We build and run handling cells in our customers' factories, and we make our own equipment for them. Castings, gear blanks and machine parts weighing a few hundred kilograms have to be carried between machines that stand in a row. Fixed arms would need one per machine, and cranes are too slow. We need a six-axis industrial arm that travels along a floor track and serves the machines on both sides and at the front end.

We will make 60 a year. It is a middle-priced product: it must cost clearly less than several fixed arms, but a stopped line costs more than a good bearing. Our own technicians install it through ordinary factory doors and service it on site. The halls are dusty, and people walk beside the track outside working hours. The arm must turn from any direction to any other without a dead angle.

Tools need 6 bar air, 24 V and ten signals on the arm. The stop buttons and gate switch of the customer's fence must stop all motion through two independent channels.

| Need | Target or limit |
|---|---|
| Payload with tool | 350 kg, its centre up to 200 mm in front of the tool face and 100 mm off its axis |
| Reach to both sides, turning axis to wrist centre | at least 3.0 m |
| Travel | at least 13.5 m, at 0.8 m/s or more |
| Track on the floor | at most 20 m long and 1.4 m wide |
| Longest rigid piece brought in | 5 m |
| Whole machine | at most 9.5 t |
| Floor | concrete, uneven by up to 20 mm |
| Moving the arm | fork-lift truck, forks 150 × 50 mm |
| Supply | 380 V three-phase, 22 kW |
| Tool face | ISO 9409-1-200-6-M12 |

**Design reasoning**

## What 350 kg does to each joint

The load weighs 350 × 9.81 = 3.43 kN. The tool face stands 290 mm from the wrist centre, so the load's centre can lie √(490² + 100²) = 500 mm from it. That is 1.72 kN m on the wrist's bending and rolling axes, before the hand's own weight.

With lengths of 370 mm (turning axis to shoulder), 1,050 mm (lower arm) and 2,000 mm (forearm, 250 mm above the elbow), the wrist centre reaches about 3.4 m.

## Two shoulder drives instead of an elbow drive

I estimate that the weight hanging at the elbow puts 11.3 kN m on the shoulder. The forearm's moment, less what its counterweights give back, is about 6.9 kN m with the load at the tool face, and 3.43 × 0.2 = 0.7 more with its centre 200 mm ahead. That is with the forearm level. Load and forearm lie above the elbow's axis, which gives 3.43 × 0.35 + about 4.5 × 0.24 = 2.3 kN m, so the moment peaks at √(7.6² + 2.3²) = 7.9 with the forearm dipped 17°.

- **Motor at the elbow.** The shoulder then holds both, at least 11.3 + 7.6 = 18.9 kN m. Springs of the size below take off 6.7, which still leaves more than a 9 kN m reducer bears.
- **Parallelogram.** A crank at the shoulder and a rear link hold the forearm. The lower arm's drive carries only the weight at the elbow. This wins, although the forearm can then tilt only 65° either way from square to the lower arm.

The crank also gives the counterweights a place: 4 × 79 kg at 1.03 m return 3.2 kN m, already taken off above. They are 220 mm thick, because at 150 mm they would return only 2.2 and leave J3 a peak of 8.9, about 6% over the 8.4 that its drive gives. They reach 515 mm to either side of the arm's middle, and swing about 100 mm clear of the cabinet and 190 mm clear of the fork pockets.

Two spring balancers help the lower arm. Each holds two nested springs, 45 N/mm together, preloaded by 70 mm. At 60° of lean they stretch 137 mm more and act at 221 mm: 2 × 9.3 kN × 0.221 m = 4.1 kN m of the 9.8 needed.

## Wrist motors behind the elbow

Three 13 kg motors at the wrist would be simpler. Moved there from 0.4 m behind the elbow, they add 40 × 9.81 × 2.4 = 0.94 kN m to the forearm, which makes 8.5 level and 8.8 dipped, above the 8.4 that J3's drive gives. So they sit behind the elbow and drive three concentric shafts. The price is that the wrist axes turn one another, and the controller must compensate.

| Axis | Needs | Drive gives, rated | Reducer |
|---|---|---|---|
| J1 turn | acceleration only | 4.9 kN m, 12.2 peak | 4.9 |
| J2 lower arm | 5.7 kN m | 40 N m × 248 × 0.85 = 8.4 | 9.0 |
| J3 forearm | 7.6 kN m level, 7.9 dipped | 8.4 | 9.0 |
| J4, J5 | 1.72 kN m + about 0.1 for the hand | 2.0 | 2.0 |
| J6 | 3.43 × 0.1 = 0.34 kN m | 1.2 | 1.2 |
| Track | 4.5 t, with the rotor's inertia, at 1 m/s² | 4.4 kN, 12 peak | 10:1 |

About 21 kN of the weight on J1's main bearings hangs at the shoulder, 0.37 m out: 11.3 + 7.6 + 21 × 0.37 = 27 kN m of tilt. They are rated for 34.

## Seventeen metres of bed through a factory door

Travel, carriage and buffers need 13.5 + 2.04 + 0.24 = 15.8 m. Three modules of that bed would each exceed 5 m. Four modules of 4.44 m, three rack lengths each, give 17.76 m. A ball screw of that length cannot be brought in. Racks of 1.48 m and rails of at most 2.22 m can, and both bridge the module joints.

Counted piece by piece, arm, carriage and controls weigh about 3.6 t, so the mass limit leaves about 330 kg/m for the bed. Welded hollow section, with rails, covers and floor pads, comes to about 270 kg/m. The beams are 200 × 200 × 8 mm on feet 770 mm apart. With the arm stretched sideways one rail carries 27/0.88 + 19 = 50 kN, which bends the beam about 0.06 mm between feet.

Rail and rack seats are milled together after welding, with one shoulder between them. Each foot stands on two M20 jack screws over an anchored pad.

At each end two polyurethane blocks of 1.93 kJ stop the carriage: ½ × 4,500 × 1² = 2.3 kJ.

## Controls that travel along

A cabinet on the floor would send every motor and encoder cable through the moving chain. On the carriage it needs four lines there: mains, stop circuits, network and air. The cabinet goes behind the arm and takes some of its room.

## Turning past a full circle

A fixed stop and the 40 mm dog that meets it would cost about 15°. Here the dog pushes a sliding stop 72 mm either way, which gives 370°. In an overrun a steel tube folds and takes about 6.5 kJ; one tube of each batch is to be crushed as proof.

## Pieces, materials and processes for 60 a year

This volume pays for casting patterns and jigs, but not for dies.

| Pieces | Material | Process and what it asks |
|---|---|---|
| Bed, carriage | S355 | sawn or cut from plate, welded, then milled |
| Base, turret, lower arm, crank, link | ductile iron | sand casting; draft, core openings, machined seats |
| Elbow housing, forearm, yoke | A356 | sand casting; a kilogram at the wrist costs J3 20 N m |
| Covers, trough, cabinet | DC01 | laser and brake; inside radius one thickness |
| Counterweights | S235 | flame-cut, 220 mm thick |
| Pins, trunnions, tool flange | 42CrMo4 | turned |
| Gears | 16MnCr5 | hobbed and hardened; the arm's spur gears also ground on the flanks |
| Wrist shafts | S355 and C45 tube, hardened bar | turned ends, keyed |

At its thinner end the forearm has a 13 mm wall. The load alone gives 5.6 kN m there, about 10 MPa.

Motors, reducers, rails, racks, bearings, bevel gears, chain and electrics are bought, except the stop board.

## Cables across moving joints

Fourteen leads rise through a steel tube in J1's hollow reducer. They are clamped on both sides of each joint. The wrist motors' cables end behind the elbow, and so do tool air and signals, at a service block.

## Building and servicing it

1. Dowel, level and anchor the modules; fit rails. Gauge and screw down each rack, then ream and pin it.
2. Fit carriage, cabinet, base, J1 reducer and turret.
3. Lower arm and crank go in together, then the shoulder reducers from outside.
4. The forearm and wrist are built on the bench and hoisted on.
5. Link, motor hood, weights, closed balancers and covers follow.

Cover tops fold open on hinges. A pump greases guides and rack. Jack screws hold a balancer's springs while it is changed.

## Check against the brief

| Target | Verdict |
|---|---|
| 350 kg, centre 200 mm ahead | not shown yet: with forearm and hand straight out J3 needs 7.6 kN m level and 7.9 dipped 17°, only 6% under the 8.4 rated, and J4 and J5 need 1.82 of 2.0, all on estimated weights. Forearm and hand are to be weighed and the three holding torques measured before release for the full load; if J3 needs more than 8.4, its counterweights must grow; if J4 or J5 needs more than 2.0, it must get a larger motor and reducer. The other axes' torques are met by calculation; the wrist reducers' bearings are to be tested |
| Reach 3.0 m | met, 3.4 m; at the front end about 2.6 m of it lies past the track |
| No dead angle | met, 370°, with the arm raised over the cabinet |
| Travel, speed | met, 15.48 m between the buffers and about 15.2 m before the overtravel switch trips; designed for 1 m/s |
| Track size | met, about 17.9 m long and 1.26 m wide over the pads |
| Pieces under 5 m | met, 4.44 m |
| 9.5 t | met by estimate: 7.4 t, or nearer 8.4 t counted piece by piece; to be weighed |
| Uneven floor | met, over 30 mm of adjustment |
| Forks | pockets fit, 188 × 68 mm inside; lifting and balance to be tested |
| 380 V, 22 kW | not shown: the amplifiers are rated 20 kVA and 5 kW, and the breaker passes 50 A × 380 × 1.73 = 33 kVA. The draw with all axes moving is to be worked out, held to 22 kW by the controller, and tested |
| Tool face | met: six M12 and a 12 mm pin hole on a 200 mm circle, pilot 125 mm |
| Tool services | met: air, 24 V and ten signals (12 poles with the return) end at the elbow; each tool brings its own lines from there |
| Two-channel stop | not shown yet: two contactors in series feed both amplifiers, but the stop board's circuit isn't in the model yet and must be designed with separate channels, then tested |
| Dusty halls | covers and the guide blocks' wipers shield the rails; to be tested |
| People beside the track | the isolator locks off and spring brakes hold all axes, but pads and jack screws stand up to 0.1 m out beyond the beams, to trip over; they still need a guard |
| Few stopped lines | bearing and reducer lives are still to be calculated from the customers' cycles |
| Middle price | not costed; before release the cost at 60 a year must be compared with several fixed arms |

Weak spots, of which I accept the first two, as the brief asks for neither movement:
- The weights limit the forearm's lift to 30°.
- Facing along the track, the arm cannot lean back its full 64°, because the link meets the cabinet first. It cannot reach out low over the cabinet.
- At full reach and speed the load alone carries ½ × 350 × 3.89² × 1.75² = 8.1 kJ, more than the crush tube takes, so a safe end to J1's turn is still missed. The controller must slow the arm before the stop; in case it fails, no arm is released without a separate safety-rated monitor of J1's angle and speed, which opens both stop channels early enough for brake and tube to stop the whole arm. The model doesn't have this monitor. How far the arm runs on under the brake is to be measured first; from that come the angles and speeds at which the monitor trips, and then its sensor on J1, its place and its leads have to be worked out.
- First castings of lower arm, crank, wrist housing and hood need ultrasonic testing for voids.

design.py (build123d, millimetres) builds the pieces and their assembly, and ends with product, the parts list, where each made piece names the folder of its shop programs. Part 1 of 7:

FILE: design.py
"""Six-axis parallel-link arm for 350 kg on a rack-driven floor track, with its controller aboard."""
import functools
import math
from collections import defaultdict, namedtuple
from contextlib import contextmanager

from build123d import *


FRONT, LEFT, UP = Vector(1, 0, 0), Vector(0, 1, 0), Vector(0, 0, 1)
BACK, RIGHT, DOWN = -FRONT, -LEFT, -UP
SIDES = (-1, 1)
CUT = Mode.SUBTRACT

# Holes of one kind (drill, tap, ream, or a flat seat), their mouths, and the way into the metal.
Holes = namedtuple("Holes", "kind d depth way points through", defaults=(False,))
# A machined bore: its mouth, the way in, (diameter, depth) of each step, and of a shallow recess round the mouth.
Bore = namedtuple("Bore", "at way steps recess", defaults=(None,))
# Bent sheet that runs along x: one face as (y, z) corners, with the metal on its left.
Fold = namedtuple("Fold", "line t length")
Gear = namedtuple("Gear", "module teeth start end helix", defaults=(0,))
Tube = namedtuple("Tube", "w h wall r length")
Motor = namedtuple("Motor", "square length cap pilot circle screw shaft reach flange key")
Key = namedtuple("Key", "w h shaft hub")  # width, height, depth in the shaft and in the hub
Gland = namedtuple("Gland", "piece thread at cables")  # cables: diameter and place of each hole in its insert


def ring(radius, count, level=0, axis="z", first=0, centre=(0, 0)):
    """Points on a bolt circle about an axis."""
    turns = [math.radians(first + 360 * k / count) for k in range(count)]
    flat = [(centre[0] + radius * math.cos(a), centre[1] + radius * math.sin(a)) for a in turns]
    return [{"x": (level, u, v), "y": (u, level, v), "z": (u, v, level)}[axis] for u, v in flat]


def grid(xs, ys, zs):
    return [(x, y, z) for x in xs for y in ys for z in zs]


def level(points, z):
    return [(x, y, z) for x, y, *_ in points]


def pair(half, middle=0):
    return [middle - half, middle + half]


def spaced(pitch, count):
    return [pitch * (k - (count - 1) / 2) for k in range(count)]


def frame(u0, u1, v0, v1, r=0):
    """Corners of a rectangle, with their radius."""
    return [(u0, v0, r), (u1, v0, r), (u1, v1, r), (u0, v1, r)]


def both_sides(half, flip=0):
    """A symmetric outline from its half; flip names the coordinate that is mirrored."""
    return half + [tuple(-c if k == flip else c for k, c in enumerate(p)) for p in half[::-1]]


def stepped(start, outside, inside=((0, None),), edge=0.6):
    """Half section (radius, z) of a round piece from its (diameter, up to z) steps, with every outer corner chamfered."""
    def side(steps):
        ends = [start] + [outside[-1][1] if z is None else z for _, z in steps]
        return [(d / 2, z) for k, (d, _) in enumerate(steps) for z in ends[k:k + 2]]
    corners, section = side(outside) + side(inside)[::-1], []
    for a, b, c in zip(corners[-1:] + corners, corners, corners[1:] + corners[:1]):
        outer = (b[0] - a[0]) * (c[1] - b[1]) - (b[1] - a[1]) * (c[0] - b[0]) > 0
        if outer and b[0] > 0 and min(math.dist(a, b), math.dist(b, c)) > 1.5 * edge > 0:
            section += [tuple(q + (p - q) * edge / math.dist(n, b) for p, q in zip(n, b)) for n in (a, c)]
        else:
            section.append(b)
    return section


def bored(d):
    return [(d, None)]


# ---- Standards and fits
PITCH = {3: 0.5, 4: 0.7, 5: 0.8, 6: 1, 8: 1.25, 10: 1.5, 12: 1.75, 16: 2, 20: 2.5, 24: 3}
CLEAR = {3: 3.4, 4: 4.5, 5: 5.5, 6: 6.6, 8: 9, 10: 11, 12: 13.5, 16: 17.5, 20: 22}  # ISO 273
CAP_HEAD = {3: (5.5, 2.5), 4: (7, 3), 5: (8.5, 4), 6: (10, 5), 8: (13, 6), 10: (16, 8), 12: (18, 10), 16: (24, 14), 20: (30, 17)}  # ISO 4762: head, key
BUTTON_HEAD = {4: (7.6, 2.2, 2.5), 5: (9.5, 2.75, 3), 6: (10.5, 3.3, 4)}  # ISO 7380: head, height, key
SUNK_HEAD = {4: (8.96, 2.48, 2.5)}  # ISO 10642: head, height, key
CLINCH = {4: (5.4, 7.9, 2), 5: (6.4, 8.7, 2), 6: (8.7, 11, 4)}  # self-clinching nuts: hole, body, height
CIRCLIPS = {20: (19, 1.3, 1.2, 24.2), 40: (37.5, 1.85, 1.75, 46.3), 90: (92.4, 2.7, 2.5, 85.6)}  # DIN 471, and snap ring SB: groove, its width, thickness, free edge
HEXAGON = {6: (10, 4, 5.2), 8: (13, 5.3, 6.8), 10: (16, 6.4, 8.4), 12: (18, 7.5, 10.8), 16: (24, 10, 14.8), 20: (30, 12.5, 18)}  # ISO 4017 and 4032: flats, head, nut
DOWELS = {12: ("Dowel", 30), 16: ("Large dowel", 40)}  # ISO 2338 by diameter: piece, length
DIAMOND_PINS, DIAMOND_LAND = {12: "Diamond pin", 16: "Large diamond pin"}, 2  # as long as the dowels; they fix the angle where a pilot or dowel fixes the centre
KEYS = {6: Key(6, 6, 3.5, 2.8), 8: Key(8, 7, 4, 3.3), 10: Key(10, 8, 5, 3.3), 12: Key(12, 8, 5, 3.3)}  # DIN 6885-1
LOW_KEYS = {12: Key(12, 6, 3.9, 2.2), 20: Key(20, 8, 5.4, 2.7)}  # DIN 6885-3, for the hollow shafts
KEY_W, KEY_L = 6, 20
SHAFT_KEYS = {20: ("Key", KEYS[KEY_W], KEY_L), 22: ("Key", KEYS[KEY_W], KEY_L), 40: ("Bend key", LOW_KEYS[12], 25), 70: ("Roll key", LOW_KEYS[20], 25)}  # by shaft: piece, section, length
TIGHT, SEAT, SLIP, WIDE_SLIP, BOND = 0.04, 0.016, 0.05, 0.1, 0.3  # on the shaft: press fit, bearing seat m5, pilot, large pilot, bonded seat
HEAVY, SMALL_SEAT, PUSH = 0.08, 0.008, 0.02  # heavy press fit, bearing seat k5, push fit
N7, GLUE_GAP, G7 = -0.02, 0.03, 0.035  # on a bore that a bearing is pressed in, is bonded in, or floats in
CORD, FINE_CORD, SQUEEZED = 3, 2, 0.8  # O-rings, and what their grooves leave of the cord
SEALS = {"Roll seal": (78, 100, 10), "Bend seal": (42, 52, 7), "Twist seal": (22, 28, 4), "Yoke seal": (60, 85, 8)}  # radial shaft seals: shaft, outside, width
DRAFT, LEAD_IN, GEAR_EDGE = 2, 0.8, 0.3
SHEET_EDGE, PLATE_EDGE = 0.25, 0.5  # the break on edges that a hand meets: from laser or saw, and from torch or mill
LEAN = math.tan(math.radians(DRAFT))


def set_screw_hole(hub, z):
    """An M6 thread through a hub's wall, opposite the key."""
    return [Holes("tap", 6, 11, FRONT, [(-hub / 2, 0, z)], True)]


def zero_mark(way, *points):
    """A witness dimple; those on the two sides of an axis line up at its zero."""
    return Holes("drill", 4, 2, way, list(points))


def grease_way(thread, way, length, *points):
    """A short thread for a nipple or plug, and the drilled way behind it."""
    return [Holes("tap", thread, round(1.4 * thread), way, list(points)), Holes("drill", thread - PITCH[thread], length, way, list(points), True)]


def sealed(pilot):
    """The recess for an O-ring round a pilot, which the mating flange closes."""
    return round(pilot) + 3 * FINE_CORD, SQUEEZED * FINE_CORD


# ---- Track bed
MODULE, MODULES, TRACK_FRONT = 4440, 4, 4325
TRACK_REAR = TRACK_FRONT - MODULES * MODULE
MODULES_X = [TRACK_FRONT - (k + 0.5) * MODULE for k in range(MODULES)]
FLANGE_T = 20  # faced on the welded module, to its length within 0.1
BEAM = Tube(200, 200, 8, 20, MODULE - 2 * FLANGE_T)
BEAM_Y, BEAM_Z = 430, 185
BEAM_TOP, BEAM_BOTTOM, BEAM_OUT = BEAM_Z + BEAM.h / 2, BEAM_Z - BEAM.h / 2, BEAM_Y + BEAM.w / 2
FEET_X = spaced(770, 6)
CROSS = Tube(120, 80, 6, 12, 2 * BEAM_Y - BEAM.w)
BEARER, BEARERS_X = Tube(60, 40, 3, 6, CROSS.length), spaced(2120, 3)  # under the ends of the deck sheets
BEARER_VENT = [Holes("drill", 5, BEARER.wall, UP, [(0, 0, -BEARER.h / 2)], True)]
DECK_Z, DECK_T, DECK_W = 175, 3, 654
DECK_LINE = frame(1, MODULE / 2 - FLANGE_T - 2, *pair(DECK_W / 2), 3)
CHAIN_Y = -50
DECK_SCREWS_Y, TROUGH_SCREWS_Y = pair(290), pair(30, CHAIN_Y)
SUPPLY_AT, SUPPLY_L, SUPPLY_W, SUPPLY_H, SUPPLY_GLAND = (1540, 140), 200, 130, 80, 28  # the mains terminal box
CROSS_HOLES = [Holes("tap", 6, CROSS.wall, DOWN, grid(DECK_SCREWS_Y + TROUGH_SCREWS_Y, [0], [CROSS.h / 2]), True)]
DECK_HOLES = [Holes("drill", 8, DECK_T, DOWN, grid(FEET_X[3:], DECK_SCREWS_Y + TROUGH_SCREWS_Y, [DECK_T]), True),
              Holes("drill", CLINCH[5][0], DECK_T, DOWN, grid(pair(SUPPLY_L / 2 - 20, SUPPLY_AT[0]), pair(SUPPLY_W / 2 + 9, SUPPLY_AT[1]), [DECK_T]), True)]
TREAD = Fold([(-330, 0), (0, 0), (0, -80)], 3, DECK_W)
TREAD_OVER = 4
TREAD_HOLES = [Holes("drill", 8, TREAD.t, DOWN, grid([y + DECK_W / 2 for y in DECK_SCREWS_Y], [FEET_X[-1] - MODULE / 2 - TREAD_OVER], [TREAD.t]), True)]
TROUGH_PITCH = MODULE / 3
TROUGH = Fold([(-100, 120), (-100, 0), (100, 0), (100, 120)], 2, TROUGH_PITCH - 2)
TROUGH_END = TROUGH._replace(length=1160)
TROUGH_Z = DECK_Z + DECK_T
TROUGH_HOLES = [Holes("drill", 8, TROUGH.t, DOWN, grid([(x + TROUGH.length / 2) % TROUGH_PITCH for x in FEET_X[2:]], pair(30), [TROUGH.t]), True)]
TROUGH_INSIDE, CHAIN_H, CHAIN_PLAY = 2 * (TROUGH.line[-1][0] - TROUGH.t), 60, 4
# Ahead of the anchor the chain's upper run rides on lined ledges, level with the lower run
LEDGE_W, STRIP_T, STRIP_LIP, GLIDE_TROUGHS = 24, 5, 8, 4
GLIDE_H = CHAIN_H - STRIP_T - TROUGH.t
GLIDE_BAR = Fold([(LEDGE_W, GLIDE_H), (0, GLIDE_H), (0, 0)], TROUGH.t, TROUGH.length)
FEED_BAR = GLIDE_BAR._replace(length=324)
STRIP_L, STRIP_SCREW_Y = FEED_BAR.length + GLIDE_TROUGHS * TROUGH_PITCH, 14  # a strip hooks over its ledges and has one screw, so that it can grow with the heat
FEED_D, FEEDS_X, FEED_Z = 32, spaced(45, 3), 28  # the lines leave the trough under the ledge
FEED_HOLES = [Holes("drill", FEED_D, TROUGH.t, RIGHT, grid([TROUGH.length - FEED_BAR.length / 2 + x for x in FEEDS_X], [TROUGH.line[-1][0]], [TROUGH.t + FEED_Z]), True)]
FEED_BAR_HOLES = [Holes("drill", FEED_D, FEED_BAR.t, LEFT, grid([FEED_BAR.length / 2 + x for x in FEEDS_X], [0], [FEED_Z - TROUGH.t]), True),
                  Holes("drill", CLINCH[4][0], FEED_BAR.t, DOWN, [(FEED_BAR.length / 2, STRIP_SCREW_Y, GLIDE_H)], True)]
TROUGH_END_HOLES = [TROUGH_HOLES[0]._replace(points=TROUGH_HOLES[0].points[:4])]
FLANGE_LINE = [(-170, -140, 12), (170, -140, 12), (170, -15, 12), (100, -15, 0), (100, 100, 12), (-100, 100, 12), (-100, 20, 0), (-170, 20, 12)]
FLANGE_HOLES = [Holes("drill", CLEAR[16], FLANGE_T, DOWN, [(-138, -15, FLANGE_T), (-138, -105, FLANGE_T), (138, -70, FLANGE_T)], True),
                Holes("tap", 16, FLANGE_T, DOWN, grid([-25], pair(58), [FLANGE_T]), True),
                Holes("ream", 16, FLANGE_T, DOWN, [(-138, -60, FLANGE_T)], True)]  # reamed with the next module's, their seats in line
END_T, END_LINE = 30, frame(-112, 60, -110, 262, 15)
# The loaded carriage, 4.0 t and 0.5 t for the motor's rotor, brings 2.3 kJ at 1 m/s, or 2.6 kJ with the drive pushing: 45 kN on each buffer, 235 MPa in its plate
BUFFER_W, BUFFER_H, BUFFER_L, BUFFER_AT = 140, 64, 120, (-10, 193)  # flat, to lie between rail and cover
END_HOLES = [Holes("drill", CLEAR[16], END_T, DOWN, level(FLANGE_HOLES[1].points, END_T), True), Holes("drill", CLEAR[12], END_T, DOWN, [(*BUFFER_AT, END_T)], True)]
FOOT_Y, FOOT_T, FOOT_LINE = 575, 25, frame(-100, 100, -45, 105, 8)
JACKS_X = pair(50)
FOOT_HOLES = [Holes("tap", 20, FOOT_T, DOWN, grid(JACKS_X, [0], [FOOT_T]), True), Holes("drill", CLEAR[20], FOOT_T, DOWN, [(0, 0, FOOT_T)], True)]
GUSSET_T, GUSSET_X = 20, 88
GUSSET_LINE = [(-43, 0), (35, 0), (45, 10), (45, 72), (33, 72, 4), (-43, 10, 4)]
PAD_T, PAD_LINE = 20, frame(-190, 190, -55, 105, 25)
PAD_HOLES = [Holes("tap", 20, PAD_T, DOWN, [(0, 0, PAD_T)], True), Holes("drill", 24, PAD_T, DOWN, grid(pair(150), [0], [PAD_T]), True)]  # for M20 resin anchors
CAM_SIZE, CAM_Z = (150, 30, 40), 240

# ---- Rail covers
COVER_PITCH, COVER_Z = MODULE / 4, 210
COVER = Fold([(62, 218), (0, 218), (0, 0)], 2, COVER_PITCH - 2)
LID = Fold([(100, -13), (100, 2), (0, 2)], 2, COVER.length)
COVER_SCREWS_X, HINGES_X = [COVER.length / 2 + x for x in spaced(346, 4)], [COVER.length / 2 + x for x in spaced(490, 3)]
COVER_SCREW_Z, COVER_TOP = 28, COVER.line[0][1]
LID_SCREWS = grid([22, COVER.length - 22], [26, 48], [0])
COVER_HOLES = [Holes("drill", 7, COVER.t, LEFT, grid(COVER_SCREWS_X, [0], [COVER_SCREW_Z]), True),
               Holes("drill", CLINCH[4][0], COVER.t, DOWN, [(x, y, COVER_TOP) for x, y, _ in LID_SCREWS], True)]
LID_HOLES = [Holes("drill", 5, LID.t, DOWN, [(x, y, LID.t) for x, y, _ in LID_SCREWS], True)]
COVERS_X = [x - COVER.length / 2 for x in spaced(COVER_PITCH, 4)]
BEAM_HOLES = [Holes("tap", 6, BEAM.wall, LEFT, grid([a + b for a in COVERS_X for b in COVER_SCREWS_X], [-BEAM.w / 2], [COVER_Z + COVER_SCREW_Z - BEAM_Z]), True),
              Holes("tap", 6, BEAM.wall, RIGHT, [(-SUPPLY_AT[0], BEAM.w / 2, 10)], True)]  # earth screw

# ---- Size 45 ball guides and module 4 helical rack
WAY_W, WAY_T, WAY_L, WAY_Y, WAY_RIB = 140, 15, MODULE / 2, 410, 5  # both seats are milled on the welded module; the rib between them is the shoulder for rail and rack
WAY_TOP, WAY_ENDS = BEAM_TOP + WAY_T, pair(WAY_L / 2 - 0.5)
RAIL_Y, RAIL_W, RAIL_H, RAIL_L, GUIDE_H = 440, 45, 38, MODULE / 2, 60
RAIL_PITCH = 105
RAIL_SCREWS_X = spaced(RAIL_PITCH, 21)
RAIL_CUT = -2.5 * RAIL_PITCH  # one rail a side is cut here and laid at the two ends, so that whole rails bridge the bed's joints
RAIL_SPANS = {"Long end rail": (RAIL_CUT, RAIL_L / 2), "Rail": pair(RAIL_L / 2), "Short end rail": (-RAIL_L / 2, RAIL_CUT)}
BLOCK_L, BLOCK_W, BLOCKS_X = 170, 120, (390, -330, -1420)
BLOCK_HOLES = [Holes("tap", 12, 18, DOWN, grid(pair(40), pair(50), [GUIDE_H]))]
RACK_Y, RACK_SIZE, RACK_L, RACK_PITCH, RACK_SCREW_Y = -340, 39, MODULE / 3, 40 / 3, -21
RACK_SCREW_PITCH, RACKS = RACK_L / 10, 11
RACK_START, RACK_SCREWS_X = 2 * RACK_SCREW_PITCH, spaced(RACK_SCREW_PITCH, 10)  # from the bed's rear end; the racks bridge its joints too
RACK_PIN_L = 60
RACK_HOLES = [Holes("drill", 10, RACK_SIZE, DOWN, grid(RACK_SCREWS_X, [RACK_SCREW_Y], [RACK_SIZE]), True), Holes("seat", 15, 9, DOWN, grid(RACK_SCREWS_X, [RACK_SCREW_Y], [RACK_SIZE])),
              Holes("ream", 12, RACK_SIZE, UP, [(0, RACK_SCREW_Y, 0)], True)]
WAY_HOLES = [Holes("tap", 12, WAY_T, DOWN, grid(sorted((x - RAIL_CUT) % WAY_L - WAY_L / 2 for x in RAIL_SCREWS_X), [WAY_Y - RAIL_Y], [WAY_T]), True),
             Holes("tap", 8, WAY_T, DOWN, grid(spaced(RACK_SCREW_PITCH, 15), [WAY_Y + RACK_Y + RACK_SCREW_Y], [WAY_T]), True),
             Holes("ream", 12, WAY_T, DOWN, grid([RACK_START + (k * RACK_L - WAY_L) / 2 for k in range(3)], [WAY_Y + RACK_Y + RACK_SCREW_Y], [WAY_T]), True)]  # reamed through the gauged racks; every bar is drawn with all three
RUN_OUT_HOLES = [h._replace(depth=BEAM.wall, points=[(a + x, y + BEAM_Y - WAY_Y, BEAM.h / 2) for a in pair(WAY_L / 2) for x, y, _ in h.points]) for h in WAY_HOLES]  # on through the beam's top
TRACK_PINION = Gear(4, 20, 0, 42, math.degrees(math.acos(4 * math.pi / RACK_PITCH)))
PINION_R = TRACK_PINION.teeth * RACK_PITCH / (2 * math.pi)
PINION_Z, GEARBOX_SHAFT, GEARBOX_KEY = WAY_TOP + 2, 40, KEYS[12]
TRACK_PINION_BLANK = stepped(0, [(2 * PINION_R + 2 * TRACK_PINION.module, TRACK_PINION.end)], bored(GEARBOX_SHAFT + SEAT - TIGHT), GEAR_EDGE)  # shrunk on at 160 C
WAY_RIB_Y = (WAY_Y - RAIL_Y + RAIL_W / 2, WAY_Y + RACK_Y + TRACK_PINION.module - RACK_SIZE)
WAY_PLUGS = [Holes("drill", 16, WAY_T + WAY_RIB, UP, grid(spaced(210, 11), [sum(WAY_RIB_Y) / 2], [0]), True)]  # for plug welds
FELT_PINION, FELT_AXLE_D, FELT_FOOT_T = TRACK_PINION._replace(end=38, helix=-TRACK_PINION.helix), 12, 10  # oils the pinion, and that the rack

# ---- Servo motors
LARGE = Motor(square=174, length=250, cap=42, pilot=114.3, circle=200, screw=12, shaft=35, reach=79, flange=18, key=KEYS[10])
SMALL = Motor(square=130, length=180, cap=35, pilot=110, circle=145, screw=8, shaft=22, reach=57, flange=14, key=KEYS[KEY_W])
PLUG_L, PLUG_SET, PLUGS = 38, 35, ((-19, 34), (22, 24))  # keyed plugs, place and diameter: power and brake, encoder

# ---- Carriage
CARRIAGE_Z, CARRIAGE_T, CARRIAGE_REAR, CARRIAGE_FRONT, CARRIAGE_HALF = WAY_TOP + GUIDE_H, 35, -1540, 500, 510
CARRIAGE_TOP, CARRIAGE_LINE = CARRIAGE_Z + CARRIAGE_T, frame(CARRIAGE_REAR, CARRIAGE_FRONT, *pair(CARRIAGE_HALF), 15)
LANE_Y, LANE_DEPTH, LIFTING_EYES = 375, 5, grid([-1440, 450], pair(330), [CARRIAGE_T])  # lanes for the guide blocks, deep enough to clean up the plate's bow
TRAVEL = [TRACK_REAR + BUFFER_L - CARRIAGE_REAR, TRACK_FRONT - BUFFER_L - CARRIAGE_FRONT]
SEAT_T, SEAT_LINE = 43, both_sides([(235, 100, 5), (405, 100, 5), (405, 175, 20), (165, 415, 20)]) + [(-110, 250, 20), (110, 250, 20)]
BASE_SCREWS, BASE_DOWELS = ring(378, 8, first=22.5), ring(378, 2, first=45)
DRIVE_AT, DRIVE_T, DRIVE_LINE = (-1200, RACK_Y + PINION_R), 20, frame(-150, 150, -112, 112, 12)
GEARBOX_H, GEARBOX_PILOT, GEARBOX_FLANGE = 210, 130, 15
DRIVE_BORES = [Bore((0, 0, DRIVE_T), DOWN, [(GEARBOX_PILOT, DRIVE_T)])]
DRIVE_HOLES = [Holes("drill", 14.5, DRIVE_T, DOWN, grid(pair(128), pair(70), [DRIVE_T]), True),  # play to set the backlash
               Holes("tap", 10, DRIVE_T, DOWN, ring(100, 4, DRIVE_T), True)]
GEARBOX_HOLES = [Holes("drill", CLEAR[10], GEARBOX_FLANGE, DOWN, ring(100, 4, GEARBOX_FLANGE), True), Holes("tap", 12, 22, DOWN, ring(LARGE.circle / 2, 4, GEARBOX_H, first=45))]
PUMP_AT = (-1010, -385)
FELT_AT, FELT_FEED_X = (DRIVE_AT[0], DRIVE_AT[1] + 2 * PINION_R), -1020
FELT_TOP, FELT_SCREWS = CARRIAGE_Z - LANE_DEPTH - PINION_Z, grid(pair(14), [45], [0])
OIL_HOLES_X = [x - math.copysign(115, x + 500) for x in BLOCKS_X]
PUMP_BRACKET = Fold([(0, 260), (0, 0), (70, 0)], 5, 160)
PUMP_BRACKET_HOLES = [Holes("drill", CLEAR[8], 5, DOWN, grid([30, 130], [45], [5]), True), Holes("drill", CLEAR[8], 5, RIGHT, grid([30, 130], [5], [225]), True)]
CHAIN_W, CHAIN_BAND, CHAIN_R, CHAIN_LINK, CHAIN_LOOP_X = TROUGH_INSIDE - CHAIN_PLAY, 16, 140, 91, -7450  # at the rear buffers the whole loop is still behind the carriage
CHAIN_ANCHOR_X, CHAIN_BRACKET_X, CHAIN_TAB = MODULES_X[2] + FEET_X[-1], -960, 4
CHAIN_BRACKET = Fold([(-70, 0), (0, 0), (0, 60), (130, 60)], 5, CHAIN_W)
CHAIN_BRACKET_HOLES = [Holes("drill", CLEAR[8], 5, DOWN, grid(pair(50, CHAIN_W / 2), [-48], [5]), True), Holes("drill", CLINCH[6][0], 5, DOWN, grid(pair(30, CHAIN_W / 2), [80], [65]), True)]
SWITCH_Y, SWITCH_T, SWITCH_LINE = 265, 5, frame(-25, 25, -165, 18, 5)
SWITCH_DROP = CARRIAGE_Z + CARRIAGE_T / 2 - CAM_Z
SWITCH_HOLES = [Holes("drill", CLEAR[6], SWITCH_T, DOWN, grid(pair(13), [0], [SWITCH_T]), True), Holes("drill", CLEAR[5], SWITCH_T, DOWN, grid(pair(12), [-SWITCH_DROP], [SWITCH_T]), True)]

# ---- Shelf and cabinet; the cabinet's own x runs across the track and its y toward its front
CABINET_X, CABINET_Y, CABINET_Z = -1040, -120, 655
CABINET_W, CABINET_D, CABINET_H, CABINET_KNEE, CABINET_SLOPE, CABINET_T = 700, 462, 1000, 710, 15, 2
CABINET_ROOF = CABINET_D - (CABINET_H - CABINET_KNEE) * math.tan(math.radians(CABINET_SLOPE))
SHELF_RAIL = Tube(50, 50, 6, 12, CABINET_W)
SHELF_TIE = SHELF_RAIL._replace(length=CABINET_D - 2 * SHELF_RAIL.w)
SHELF_FOOT_T, SHELF_FOOT_LINE, LEGS_Y = 12, frame(-45, 45, -150, 150, 8), pair(70, 215)
SHELF_LEG = SHELF_RAIL._replace(length=CABINET_Z - SHELF_RAIL.h - CARRIAGE_TOP - SHELF_FOOT_T)
SHELF_X = [CABINET_X - SHELF_RAIL.w / 2, CABINET_X - CABINET_D + SHELF_RAIL.w / 2]
SHELF_FOOT_HOLES = [Holes("drill", CLEAR[12], SHELF_FOOT_T, DOWN, grid([0], pair(125), [SHELF_FOOT_T]), True)]
SHELF_VENT = [Holes("drill", 5, SHELF_RAIL.wall, UP, [(0, 0, -SHELF_RAIL.h / 2)], True)]
SHELF_RAIL_HOLES = [Holes("tap", 6, SHELF_RAIL.wall, DOWN, grid(pair(300), [0], [SHELF_RAIL.h / 2]), True)]
SHELL = Fold([(CABINET_ROOF, CABINET_H), (0, CABINET_H), (0, 0), (CABINET_D, 0), (CABINET_D, 40)], CABINET_T, CABINET_W)
CABINET_SIDE_LINE = [(0, 0, 4), (CABINET_D, 0, 4), (CABINET_D, CABINET_KNEE, 2), (CABINET_ROOF, CABINET_H, 2), (0, CABINET_H, 4)]
DOOR = Fold([(CABINET_ROOF - 40, CABINET_H), (CABINET_ROOF + 2, CABINET_H), (CABINET_D, CABINET_KNEE + 2 / math.tan(math.radians(CABINET_SLOPE))), (CABINET_D, 8)], CABINET_T, CABINET_W + 2 * CABINET_T)
HOOK_W, HOOK_STEP, PENDANT_HOOK_AT, CORD_HOOK_AT = 60, 50, (325, 640), (215, 740)  # the cord's is on the far side
PENDANT_HOOK, CORD_HOOK = (Fold([(out, HOOK_STEP + 60), (out, HOOK_STEP), (0, HOOK_STEP), (0, 0)], CABINET_T, HOOK_W) for out in (22, 75))
HOOK_HOLES = [Holes("drill", CLEAR[5], CABINET_T, RIGHT, grid(pair(18, HOOK_W / 2), [CABINET_T], [20]), True)]
DOOR_RIB, DOOR_RIBS_X = Fold([(0, 20), (0, 0), (20, 0)], CABINET_T, 640), (24, 620)
DOOR_CATCH, CATCH_DEPTH = Fold([(0, 30), (0, 0), (45, 0)], 3, 60), 38
DOOR_GAP, GASKET_T, DOOR_FACE, DOOR_SWING = 3, 4.8, CABINET_D + CABINET_T, 110  # the gasket is squeezed to the gap
HINGE_AT, HINGES_Z, HINGE_T, HINGE_REACH = (CABINET_W + CABINET_T + 6, DOOR_FACE + DOOR_GAP + 6), (190, 640), 4, 34
HINGE_SCREWS_Z = [z + offset for z in HINGES_Z for offset in pair(15)]
CABINET_SIDE_HOLES = [Holes("drill", CLINCH[5][0], CABINET_T, DOWN, grid([HINGE_AT[1] - HINGE_REACH - 6], HINGE_SCREWS_Z, [CABINET_T]), True),
                      Holes("drill", CLINCH[5][0], CABINET_T, DOWN, grid(pair(18, CORD_HOOK_AT[0]), [CORD_HOOK_AT[1] + 20], [CABINET_T]), True)]
TRANSFORMER_AT, TRANSFORMER_SCREWS = (500, 270), grid(pair(120), pair(80), [0])
GLANDS = {"track": Gland("Track gland", 40, (85, 322), [(12, 0, -6), (8, 5, 5), (6, -7, 3), (5, -3, 9)]),
          "main power": Gland("Gland", 40, (145, 322), [(24, 0, 0)]), "wrist power": Gland("Wrist gland", 32, (172, 255), [(18, 0, 0)]),
          "signals": Gland("Signal gland", 25, (205, 322), [(16, 0, 0)]), "mains": Gland("Mains gland", 32, (260, 322), [(20, 0, 0)]),
          "earths": Gland("Earth gland", 25, (315, 322), [(6, 0, -4), (6, 0, 4)]), "cell": Gland("Cell gland", 32, (290, 255), [(11, 0, -4.5), (7, 0, 6.5)]),
          "pendant": Gland("Pendant gland", 20, (610, 110), [(9, 0, 0)])}
GLAND_SIZES = {20: (24, 26), 25: (30, 28), 32: (36, 30), 40: (46, 32)}  # EN 62444 by thread: flats, height
FAN_SIZE, FAN_T, FAN_D, FAN_SCREWS = 140, 51, 135, grid(pair(62.25), [0], pair(62.25))  # 140 mm fan pattern
FANS_AT = grid(pair(170, CABINET_W / 2), [0], [95, 912])
SHELL_HOLES = [Holes("drill", 7, CABINET_T, DOWN, grid(pair(300, CABINET_W / 2), [25, CABINET_D - 25], [CABINET_T]), True),
               Holes("drill", CLEAR[12], CABINET_T, DOWN, grid(pair(325, CABINET_W / 2), [190], [CABINET_H]), True),
               Holes("drill", CLEAR[8], CABINET_T, UP, [(TRANSFORMER_AT[0] + x, TRANSFORMER_AT[1] + y, 0) for x, y, _ in TRANSFORMER_SCREWS], True),
               Holes("drill", FAN_D, CABINET_T, LEFT, FANS_AT, True),
               Holes("drill", CLEAR[5], CABINET_T, LEFT, [tuple(Vector(a) + Vector(b)) for a in FANS_AT for b in FAN_SCREWS], True),
               *[Holes("drill", gland.thread, CABINET_T, UP, [(*gland.at, 0)], True) for gland in GLANDS.values()]]
PANEL = Plane((DOOR.length / 2, *DOOR.line[2]), BACK, (0, math.cos(math.radians(CABINET_SLOPE)), math.sin(math.radians(CABINET_SLOPE)))).offset(CABINET_T)
PANEL_LINE, PANEL_T = frame(-305, 305, 15, 270, 6), 2
CONTROLS = {"Stop button": 262, "Power lamp": 212, "Start button": 167, "Mode key": 0, "Service port": -240}
PANEL_SCREWS, BUTTONS = grid(pair(293), [27, 258], [0]), grid(CONTROLS.values(), [228], [0])
PANEL_HOLES = [Holes("drill", CLEAR[5], PANEL_T, DOWN, [(x, y, PANEL_T) for x, y, _ in PANEL_SCREWS], True),
               Holes("drill", 22.3, PANEL_T, DOWN, [(x, y, PANEL_T) for x, y, _ in BUTTONS], True)]  # IEC 60947-5-1
HANDLES = grid([105], [DOOR_FACE], [495, 240])
DOOR_HOLES = [Holes("drill", CLINCH[5][0], CABINET_T, RIGHT, grid([HINGE_AT[0] + CABINET_T - HINGE_REACH], [DOOR_FACE], [z - DOOR_GAP for z in HINGE_SCREWS_Z]), True),
              Holes("drill", CLINCH[5][0], CABINET_T, RIGHT, grid(pair(45, 515), [DOOR_FACE], [555]), True),  # spare place for a hook
              Holes("drill", 40, CABINET_T, RIGHT, HANDLES, True),
              Holes("drill", CLINCH[5][0], CABINET_T, RIGHT, grid(pair(18, PENDANT_HOOK_AT[0]), [DOOR_FACE], [PENDANT_HOOK_AT[1] + 20]), True),
              Holes("drill", CLINCH[5][0], CABINET_T, -PANEL.z_dir, [tuple(PANEL.from_local_coords(p)) for p in PANEL_SCREWS], True),
              Holes("drill", 36, CABINET_T, -PANEL.z_dir, [tuple(PANEL.from_local_coords(p)) for p in BUTTONS], True),
              Holes("drill", 6, CABINET_T, LEFT, [(200, CABINET_D, 120)], True)]  # earth stud
# The chassis and what it carries: middle (x, z), then width, height and depth
CHASSIS, CHASSIS_AT = Fold([(0, 0), (25, 0), (25, 640), (0, 640)], 3, 660), (20, CABINET_T, 185)
UNITS = {"Arm amplifier": ((430, 490), (420, 250, 200)), "Track amplifier": ((170, 490), (90, 250, 180)), "Motion controller": ((540, 230), (200, 180, 120)),
         "Power supply": ((55, 490), (60, 125, 120)), "Contactor": ((50, 125), (55, 90, 100)),
         "Isolator": ((HANDLES[0][0] - CABINET_T - CHASSIS_AT[0], HANDLES[0][2] + DOOR_GAP - CHASSIS_AT[2]), (76, 130, 100))}
TRACK_BATTERY_AT, BATTERY_EAR, FITTING_L = (370, 95), 55, 24
CONTACTOR_PITCH = 70
BOARD_AT, BOARD_W, BOARD_H, BOARD_T, BOARD_LIFT = (295, 250), 240, 110, 1.6, 10
BOARD_SCREWS = grid(spaced(114, 3), pair(49), [0])
BOARD_TERMINALS = {"supply": (-98, 46), "Power lamp": (-80, 46), "controller": (-54, 46), "arm enable": (-24, 46), "track enable": (24, 46), "contactor 2": (64, 46), "contactor 1": (92, 46),
                   "Stop button": (-99, -46), "pendant": (-62, -46), "overtravel": (-21, -46), "cell": (29, -46), "Mode key": (72, -46), "Start button": (101, -46)}
EARTH_LUG_T, EARTH_WASHER_T, EARTH_BARREL = 1.5, 0.7, (14, 0, 14)
UNIT_SCREWS = [(x + shift, 25, z + s * (h / 2 + 9)) for name, ((x, z), (w, h, _)) in UNITS.items()
               for shift in ([0, CONTACTOR_PITCH] if name == "Contactor" else pair(w / 2 - 20) if w > 150 else [0]) for s in SIDES]
CHASSIS_HOLES = [Holes("drill", CLINCH[5][0], 3, RIGHT, UNIT_SCREWS, True), Holes("tap", 3, 3, RIGHT, [(BOARD_AT[0] + x, 25, BOARD_AT[1] + y) for x, y, _ in BOARD_SCREWS], True),
                 Holes("drill", CLINCH[5][0], 3, RIGHT, grid(TRACK_BATTERY_AT[:1], [25], pair(BATTERY_EAR, TRACK_BATTERY_AT[1])), True),
                 Holes("drill", 6, 3, RIGHT, grid(range(175, 296, 40), [25], [110]), True)]  # earth studs

CARRIAGE_HOLES = [Holes("drill", CLEAR[12], CARRIAGE_T, DOWN, [(a + x, s * RAIL_Y + y, CARRIAGE_T) for a in BLOCKS_X for s in SIDES for x, y, _ in BLOCK_HOLES[0].points], True),
                  Holes("tap", 12, 24, DOWN, [(DRIVE_AT[0] + x, DRIVE_AT[1] + y, CARRIAGE_T) for x, y, _ in DRIVE_HOLES[0].points]
                        + [(x, sum(LEGS_Y) / 2 + y, CARRIAGE_T) for x in SHELF_X for _, y, _ in SHELF_FOOT_HOLES[0].points]),
                  Holes("tap", 8, 18, DOWN, [(PUMP_AT[0] + x, PUMP_AT[1] + y, CARRIAGE_T) for x, y, _ in PUMP_BRACKET_HOLES[0].points]
                        + [(CHAIN_BRACKET_X - y, CHAIN_Y - CHAIN_W / 2 + x, CARRIAGE_T) for x, y, _ in CHAIN_BRACKET_HOLES[0].points]),
                  Holes("drill", 9, CARRIAGE_T + LANE_DEPTH, DOWN, grid(OIL_HOLES_X, pair(RAIL_Y), [CARRIAGE_T]) + [(FELT_FEED_X, FELT_AT[1], CARRIAGE_T)], True),
                  Holes("drill", CLEAR[6], CARRIAGE_T + LANE_DEPTH, DOWN, [(FELT_AT[0] + x, FELT_AT[1] + y, CARRIAGE_T) for x, y, _ in FELT_SCREWS], True),
                  Holes("tap", 20, CARRIAGE_T + LANE_DEPTH, DOWN, level(BASE_SCREWS, CARRIAGE_T), True),  # tapped in one with the arm's seats
                  Holes("tap", 6, 14, BACK, grid([CARRIAGE_FRONT], pair(13, SWITCH_Y), [CARRIAGE_T / 2])),
                  Holes("tap", 6, 14, DOWN, [(-1380, 275, CARRIAGE_T)]),  # earth screw
                  Holes("tap", 20, CARRIAGE_T + LANE_DEPTH, DOWN, LIFTING_EYES, True)]
CARRIAGE_WINDOWS = [((0, 0), 440), ((-640, 0), 480), ((-1270, 110), 300), (DRIVE_AT, 140)]
SEAT_HOLES = [Holes("tap", 20, SEAT_T, DOWN, [(x, y, SEAT_T) for x, y, _ in BASE_SCREWS[:4]], True), Holes("ream", 16, 21, DOWN, level(BASE_DOWELS[:1], SEAT_T))]

# ---- The arm's axes
BASE_Z = CARRIAGE_TOP + SEAT_T
SHOULDER_X, SHOULDER_H, LOWER_ARM, ELBOW_RISE, FOREARM, HAND, CRANK = 370, 870, 1050, 250, 2000, 290, 760
SHOULDER_Z = BASE_Z + SHOULDER_H

# ---- Base and swivel
BASE_H, BASE_FLANGE, BASE_RIB = 198, 35, 30
BASE_LINE = [(*p[:2], 250) for p in ring(440, 8, first=22.5)]
BASE_RIBS = [a + b for a in range(0, 360, 45) for b in pair(11) if a != 180]
BOX_LINE, BOX_H, BOX_ROOM, BOX_WINDOW = frame(-730, -230, -112, 112, 25), 150, frame(-710, -200, -88, 88, 15), frame(-700, -375, -78, 78, 15)  # connector box
INLET_T, SOCKET_H, INLET_LINE = 3, 70, frame(-720, -356, -102, 102, 18)
SOCKET_OUTLET, POWER_OUTLET, AIR_OUTLET = (-55, 0, 50), (-72, 0, 62), (-22, 0, 18)  # side entries keep the cables under the crank's sweep
INLET_SCREWS, BATTERY_SCREWS, SOCKET_AT, AIR_AT = grid([-690, -540, -390], pair(92), [0]), grid([-415], pair(BATTERY_EAR), [0]), (-505, 30), (-505, -50)
POWER_SOCKETS, POWER_CUTOUT, POWER_SCREWS = grid([-635], pair(43), [0]), frame(*pair(41), *pair(17.5), 2), grid(pair(51.5), pair(16), [0])  # size 16B housings, 57 over their levers
INLET_CLAMP_X, INLET_CLAMP_H, POWER_ROW, SIGNAL_ROW = -390, 92, -76, -52  # grips all fourteen leads under the plate
INLET_CLAMP_SCREWS = grid([INLET_CLAMP_X], pair(60), [0])
INLET_LANES = {"J2": ((-9, POWER_ROW), (1, SIGNAL_ROW)), "J1": ((-27, POWER_ROW), (-21, SIGNAL_ROW)), "J4": ((30, POWER_ROW), (-10, SIGNAL_ROW)), "J6": ((15, POWER_ROW), (12, SIGNAL_ROW)),
               "J5": ((45, POWER_ROW), (23, SIGNAL_ROW)), "tool": ((-46, SIGNAL_ROW), (34, SIGNAL_ROW)), "J3": ((-45, POWER_ROW), (45, SIGNAL_ROW))}
# The dog's nose pushes the trailing stop along the base's rear until one of its crush tubes meets the pocket's end, at 186 degrees either way.
# In an overrun the tube folds at 95 kN, 110 with the slide's friction: 60 mm take the 6.5 kJ of the loaded arm as it stands and its motor. It is then changed
STOP_X, STOP_STROKE, STOP_FOOT, STOP_NOSE, STOP_PLAY, STOP_COVER_T = -296, 72, (40, 80, 40), (26, 40, 76), 0.5, 15
CRUSH_TUBE, CRUSH_SEAT, CRUSH_STROKE = (30, 3, 115), 10, 68  # diameter, wall, length
STOP_HOLES = [Holes("seat", CRUSH_TUBE[0] + BOND, CRUSH_SEAT, RIGHT * s, [(0, s * STOP_FOOT[1] / 2, STOP_FOOT[2] / 2)]) for s in SIDES]
STOP_BOSS, STOP_ROOM, STOP_ROOF = both_sides([(-115, 245, 15), (-332, 245, 22), (-332, 126, 20), (-355, 106, 25)], 1), frame(-312, -125, *pair(224), 20), 58
STOP_COVER_LINE = both_sides([(-252, -236, 6), (-326, -236, 16), (-326, -122, 20), (-349, -102, 20)], 1)
STOP_POCKET = frame(*pair(STOP_FOOT[0] / 2 + STOP_PLAY / 2, STOP_X), *pair(STOP_STROKE + STOP_FOOT[1] / 2 - CRUSH_SEAT + CRUSH_TUBE[2]), 5)
STOP_SLOT = frame(*pair(STOP_NOSE[0] / 2 + STOP_PLAY, STOP_X), *pair(STOP_STROKE + CRUSH_STROKE + STOP_NOSE[1] / 2), 2)
STOP_NOSE_LINE, STOP_FLOOR = frame(*pair(STOP_NOSE[0] / 2), *pair(STOP_NOSE[1] / 2), 3), BASE_H - STOP_FOOT[2] - STOP_PLAY
STOP_SCREWS = grid([-264], spaced(45, 4) + pair(218), [0]) + grid([-336], spaced(45, 4), [0])
STOP_COVER_HOLES = [Holes("drill", CLEAR[12], STOP_COVER_T, DOWN, level(STOP_SCREWS, STOP_COVER_T), True)]
SWIVEL_PILOT, SWIVEL_CASE_H, SWIVEL_CARRIER, SWIVEL_TOP = 420, 115, 410, 123
SWIVEL_SCREWS = ring(232, 24)
BASE_BORES = [Bore((0, 0, BASE_H), DOWN, [(SWIVEL_PILOT, 40)])]
BASE_SEATS = {BASE_FLANGE: BASE_SCREWS[:3] + BASE_SCREWS[5:], 142: BASE_SCREWS[3:5]}  # by height; the two beside the stop stand on bosses
BASE_HOLES = [*[Holes("seat", 38, 2, DOWN, level(points, z)) for z, points in BASE_SEATS.items()], *[Holes("drill", CLEAR[20], z, DOWN, level(points, z), True) for z, points in BASE_SEATS.items()],
              Holes("tap", 12, 24, DOWN, level(SWIVEL_SCREWS, BASE_H)), Holes("tap", 6, 12, DOWN, level(INLET_SCREWS, BOX_H)), Holes("tap", 12, 29, DOWN, level(STOP_SCREWS, BASE_H)),
              Holes("ream", 16, BASE_FLANGE, UP, BASE_DOWELS, True), zero_mark(DOWN, (260, 0, BASE_H))]
INLET_HOLES = [Holes("drill", CLEAR[6], INLET_T, DOWN, level(INLET_SCREWS, INLET_T), True), Holes("drill", 40, INLET_T, DOWN, [(*SOCKET_AT, INLET_T)], True),
               Holes("drill", CLINCH[5][0], INLET_T, DOWN, level(BATTERY_SCREWS, INLET_T), True), Holes("drill", 10, INLET_T, DOWN, [(BATTERY_SCREWS[0][0], 0, INLET_T)], True),
               Holes("drill", CLINCH[4][0], INLET_T, DOWN, [(a + x, b + y, INLET_T) for a, b, _ in POWER_SOCKETS for x, y, _ in POWER_SCREWS], True),
               Holes("drill", 22.3, INLET_T, DOWN, [(*AIR_AT, INLET_T)], True), Holes("drill", CLEAR[6], INLET_T, DOWN, level(INLET_CLAMP_SCREWS, INLET_T), True),
               Holes("drill", 6, INLET_T, DOWN, [(-464, -66, INLET_T)], True)]  # earth stud
TABLE_RECESS, TABLE_T, TABLE_R, TABLE_BOSS, GEAR_ROOM = 4, 55, 332, 92, 40
TABLE_Z = BASE_Z + BASE_H + SWIVEL_TOP - TABLE_RECESS
TABLE_NOSE = both_sides([(60, -286, 0), (205, -286, 60), (425, -108, 40)], 1)
CENTRE_GEAR, SWIVEL_PINION = Gear(3, 90, 0, 25), Gear(3, 24, 0, 30)
SWIVEL_MOTOR_Y = -CENTRE_GEAR.module * (CENTRE_GEAR.teeth + SWIVEL_PINION.teeth) / 2
CENTRE_GEAR_Z, CENTRE_BORE, CENTRE_WEB, CENTRE_SCREWS = 12, 112, 15, ring(66, 6)
CENTRE_GEAR_BLANK = stepped(0, [(276, CENTRE_GEAR.end)], [(CENTRE_BORE, CENTRE_WEB), (230, None)], GEAR_EDGE)
CENTRE_GEAR_HOLES = [Holes("drill", CLEAR[8], CENTRE_WEB, DOWN, level(CENTRE_SCREWS, CENTRE_WEB), True)]

SWIVEL_PINION_BLANK = stepped(0, [(78, SWIVEL_PINION.end), (55, LARGE.reach - 6)], bored(LARGE.shaft + SEAT + PUSH), GEAR_EDGE)
SWIVEL_PINION_HOLES = set_screw_hole(55, 50)
MOTOR_PAD, HEEL_ACCESS = 92, 30
CARRIER_SCREWS = [p for k, p in enumerate(ring(184, 30, first=6)) if k not in (10, 19, 21, 22, 23)]  # but for two under the turret's rear wall and three at the pinion
PAD_SCREWS, HEEL_SCREWS = [p for p in CARRIER_SCREWS if abs(p[0]) < MOTOR_PAD and p[1] < 0], [p for p in CARRIER_SCREWS if -180 < p[0] < -120]
TURRET_SCREWS = [(x, s * y, 0) for x, y in [(-138, 238), (-138, 190), (135, 240), (190, 225), (245, 180), (300, 135), (355, 85), (370, 28)] for s in SIDES]
TURRET_DOWELS = grid([290], pair(60), [0])
CABLE_TUBE_D, CABLE_TUBE_BORE, CABLE_TUBE_T, CABLE_TUBE_SCREWS = 96, 84, 10, ring(60, 4, first=45)
CABLE_TUBE = stepped(-205, [(CABLE_TUBE_D - SLIP, 0), (136, CABLE_TUBE_T)], bored(CABLE_TUBE_BORE), 1)
CABLE_TUBE_HOLES = [Holes("drill", CLEAR[6], CABLE_TUBE_T, DOWN, level(CABLE_TUBE_SCREWS, CABLE_TUBE_T), True)]
ARM_LEADS = {"J2": (15, 7), "J1": (15, 7), "J4": (11, 6), "J6": (11, 6), "J5": (11, 6), "tool": (10, 8), "J3": (15, 7)}  # diameters: power or air, then signals
LEAD_LANES, BUNDLE = ring(28, 14, first=200), ring(12.5, 8, first=200)  # through J1, and up the lower arm
POST, POST_AT = Fold([(0, 275), (0, 0), (46, 0)], 6, 50), (100, -76)  # carries the clamps of the wrist's bundle and the J1 motor's leads
POST_HOLES = [Holes("drill", CLEAR[6], POST.t, DOWN, grid(pair(15, POST.length / 2), [34], [POST.t]), True),
              *[Holes("drill", CLEAR[d], POST.t, RIGHT, [(POST.length / 2, POST.t, z)], True) for d, z in ((8, 90), (10, 253))]]
DOG_SIZE, DOG_X, DOG_SCREWS_Y = (50, 150, 80), 310, pair(50)
DOG_NOSE_D, DOG_NOSE_L, DOG_NOSE_X, DOG_DOWELS_Y = 40, 20, -4.5, pair(20)  # the dowels take the blow in shear
DOG_HOLES = [Holes("drill", CLEAR[16], DOG_SIZE[2], UP, grid([0], DOG_SCREWS_Y, [-DOG_SIZE[2] / 2]), True), Holes("seat", 26, 17, UP, grid([0], DOG_SCREWS_Y, [-DOG_SIZE[2] / 2])),
             Holes("ream", 16, 21, DOWN, grid([0], DOG_DOWELS_Y, [DOG_SIZE[2] / 2])), zero_mark(BACK, (DOG_SIZE[0] / 2, 0, -30))]
TABLE_BORES = [Bore((0, 0, 0), UP, [(SWIVEL_CARRIER, TABLE_RECESS), (296, GEAR_ROOM)]), Bore((0, SWIVEL_MOTOR_Y, TABLE_BOSS), DOWN, [(LARGE.pilot, 10), (82, LARGE.reach + 2)], sealed(LARGE.pilot)),
               Bore((0, 0, TABLE_T), DOWN, [(CABLE_TUBE_D, TABLE_T - GEAR_ROOM)], sealed(CABLE_TUBE_D))]
TABLE_HOLES = [Holes("drill", CLEAR[16], TABLE_T, DOWN, level(CARRIER_SCREWS, TABLE_T), True), Holes("drill", CLEAR[16], TABLE_T, UP, TURRET_SCREWS, True), Holes("seat", 26, 18, UP, TURRET_SCREWS),
               Holes("tap", 12, 22, DOWN, ring(LARGE.circle / 2, 4, TABLE_BOSS, first=45, centre=(0, SWIVEL_MOTOR_Y))), Holes("tap", 6, 8, DOWN, level(CABLE_TUBE_SCREWS, TABLE_T)),
               Holes("tap", 16, 31, UP, grid([DOG_X], DOG_SCREWS_Y, [0])), Holes("ream", 12, 16, DOWN, level(TURRET_DOWELS, TABLE_T)), Holes("ream", 16, 21, UP, grid([DOG_X], DOG_DOWELS_Y, [0])),
               Holes("tap", 6, 8, DOWN, [(POST_AT[0] + x, POST_AT[1] + y, TABLE_T) for x, y, _ in POST_HOLES[0].points]), Holes("seat", 26, TABLE_BOSS - TABLE_T, DOWN, level(PAD_SCREWS, TABLE_BOSS)),
               Holes("tap", 10, TABLE_T - GEAR_ROOM, DOWN, [(-55, 85, TABLE_T), (100, -20, TABLE_T)], True)]  # grease in and out

# ---- Turret, about the shoulder axis
TURRET_FOOT = TABLE_Z + TABLE_T - SHOULDER_Z
CHEEK_R, CHEEK_IN, CHEEK_OUT, TURRET_HALF, TURRET_WALL = 265, 208, 285, 281, 19
TURRET_REAR, TURRET_HEEL, TURRET_FLOOR, LIP_X, LIP_Z = -490, -535, 40, 220, -312
SHOULDER_CASE, SHOULDER_SEAT, SHOULDER_FLANGE, HUB_Y, HUB_PILOT = 420, 262, 25, 170, 200
CHEEK_SCREW_R, HUB_SCREW_R = 222, 145
CHEEK_SCREWS = [p for p in ring(CHEEK_SCREW_R, 24) if p[1] < CHEEK_SCREW_R - 1]
POCKET, POCKET_AT, HANGERS_X = Tube(200, 80, 6, 12, 705), (-242, 435, -400), pair(165, -242)
HANGER_T, HANGER_LINE, HANGER_Z = 20, frame(-60, 60, -95, 30, 10), -330
HANGER_Y = POCKET_AT[1] - POCKET.w / 2 - HANGER_T
HANGER_HOLES = [Holes("drill", CLEAR[16], HANGER_T, DOWN, grid(pair(32), [0], [HANGER_T]), True)]
SILL_Z, HEEL_TOP = TURRET_FOOT + 78, TURRET_FOOT + 82
STOPS, CRANK_STOPS = grid([160], spaced(66, 3), [LIP_Z]), grid([TURRET_REAR + 2], [0, 56], [SILL_Z])
WINDOW_LEAD, CLAMP_REACH = (-362, -160), 60  # x and z where a shoulder motor's leads are clamped
TURRET_BORES = [Bore((0, s * CHEEK_OUT, 0), RIGHT * s, [(476, CHEEK_OUT - SHOULDER_SEAT)]) for s in SIDES] + [Bore((0, s * SHOULDER_SEAT, 0), RIGHT * s, [(SHOULDER_CASE, SHOULDER_SEAT - CHEEK_IN)]) for s in SIDES]
TURRET_HOLES = [*[Holes("tap", 12, 24, RIGHT * s, [(x, s * SHOULDER_SEAT, z) for x, z, _ in CHEEK_SCREWS]) for s in SIDES],
                *[Holes("tap", 16, 28, RIGHT * s, grid([a + b for a in HANGERS_X for b in pair(32)], [s * HANGER_Y], [HANGER_Z])) for s in SIDES],
                Holes("tap", 16, 26, UP, [(x - SHOULDER_X, y, TURRET_FOOT) for x, y, _ in TURRET_SCREWS]),
                Holes("ream", 12, 16, UP, [(x - SHOULDER_X, y, TURRET_FOOT) for x, y, _ in TURRET_DOWELS]), Holes("tap", 10, 19, DOWN, STOPS + CRANK_STOPS),
                *[Holes("tap", 8, TURRET_WALL, RIGHT * s, [(WINDOW_LEAD[0] + CLAMP_REACH, s * TURRET_HALF, WINDOW_LEAD[1])], True) for s in SIDES],
                zero_mark(BACK, *grid([CHEEK_R + 2.5], pair(CHEEK_IN + 8), [0]))]
# Shoulder cover, z outward from the reducer's flange
SHOULDER_COVER_D, SHOULDER_COVER_T, SHOULDER_COVER_H, SHOULDER_COVER_PILOT, ANCHOR_R, ANCHOR_BOSS = 490, 25, 113, 400, 232, 62
SHOULDER_COVER_Y = SHOULDER_SEAT + SHOULDER_FLANGE
SHOULDER_COVER_BORES = [Bore((0, 0, 0), UP, [(SHOULDER_COVER_PILOT, 12)]), Bore((0, 0, SHOULDER_COVER_H), DOWN, [(LARGE.pilot, 34)], sealed(LARGE.pilot)),
                        Bore((0, ANCHOR_R, ANCHOR_BOSS), DOWN, [(50, 42)])]
SHOULDER_COVER_HOLES = [Holes("drill", CLEAR[12], SHOULDER_COVER_T, DOWN, level(CHEEK_SCREWS, SHOULDER_COVER_T), True), Holes("seat", 22, 1, DOWN, level(CHEEK_SCREWS, SHOULDER_COVER_T)),
                        Holes("tap", 12, 22, DOWN, ring(LARGE.circle / 2, 4, SHOULDER_COVER_H, first=45)), Holes("tap", 12, ANCHOR_BOSS - 42, UP, [(0, ANCHOR_R, 0)], True),
                        Holes("tap", 10, 20, DOWN, grid(pair(125), [0], [56]), True)]  # grease in and out

# ---- Lower arm: rows of z, y from and to, x from and to, corner radius
LOWER_ROWS = [(-50, -128, 70, -140, 232, 22), (200, -134, 76, -150, 230, 22), (310, -152, 108, -146, 228, 30), (420, -180, 170, -118, 228, 42), (530, -203, 204, -104, 227, 50),
              (640, -210, 210, -110, 220, 50), (760, -211, 211, -130, 194, 44), (890, -211, 211, -142, 152, 30), (980, -210, 210, -116, 116, 22), (1050, -208, 208, -88, 88, 18)]
HUB_D, EAR_R, EAR_IN, EAR_OUT, EAR_ROOT, LEG_Y = 430, 95, 150, 215, 894, 76
LOWER_ROOM = [(-70, -113, 55, -125, 217, 14), (200, -119, 61, -135, 215, 14), (310, -137, 92, -131, 213, 18), (420, -165, 153, -101, 213, 28), (530, -188, 189, -85, 210, 36),
              (640, -195, 195, -90, 188, 36), (760, -190, 190, -108, 146, 32), (850, -150, 150, -118, 112, 26), (920, -128, 128, -112, 88, 24)]
TRUNNION_D, TRUNNION_SCREW_R, HUB_BEARING_W, HUB_FLOAT = 85, 62, 38, 3
BACK_STOPS = [(-108, 0, 552), (-112, 66, 518)]  # buffers for the lever and the crank, where the parallelogram closes
ARM_CLAMPS = [(-150, -45, 230), (-115, -45, 440)]  # mouths of the harness clamps' threads
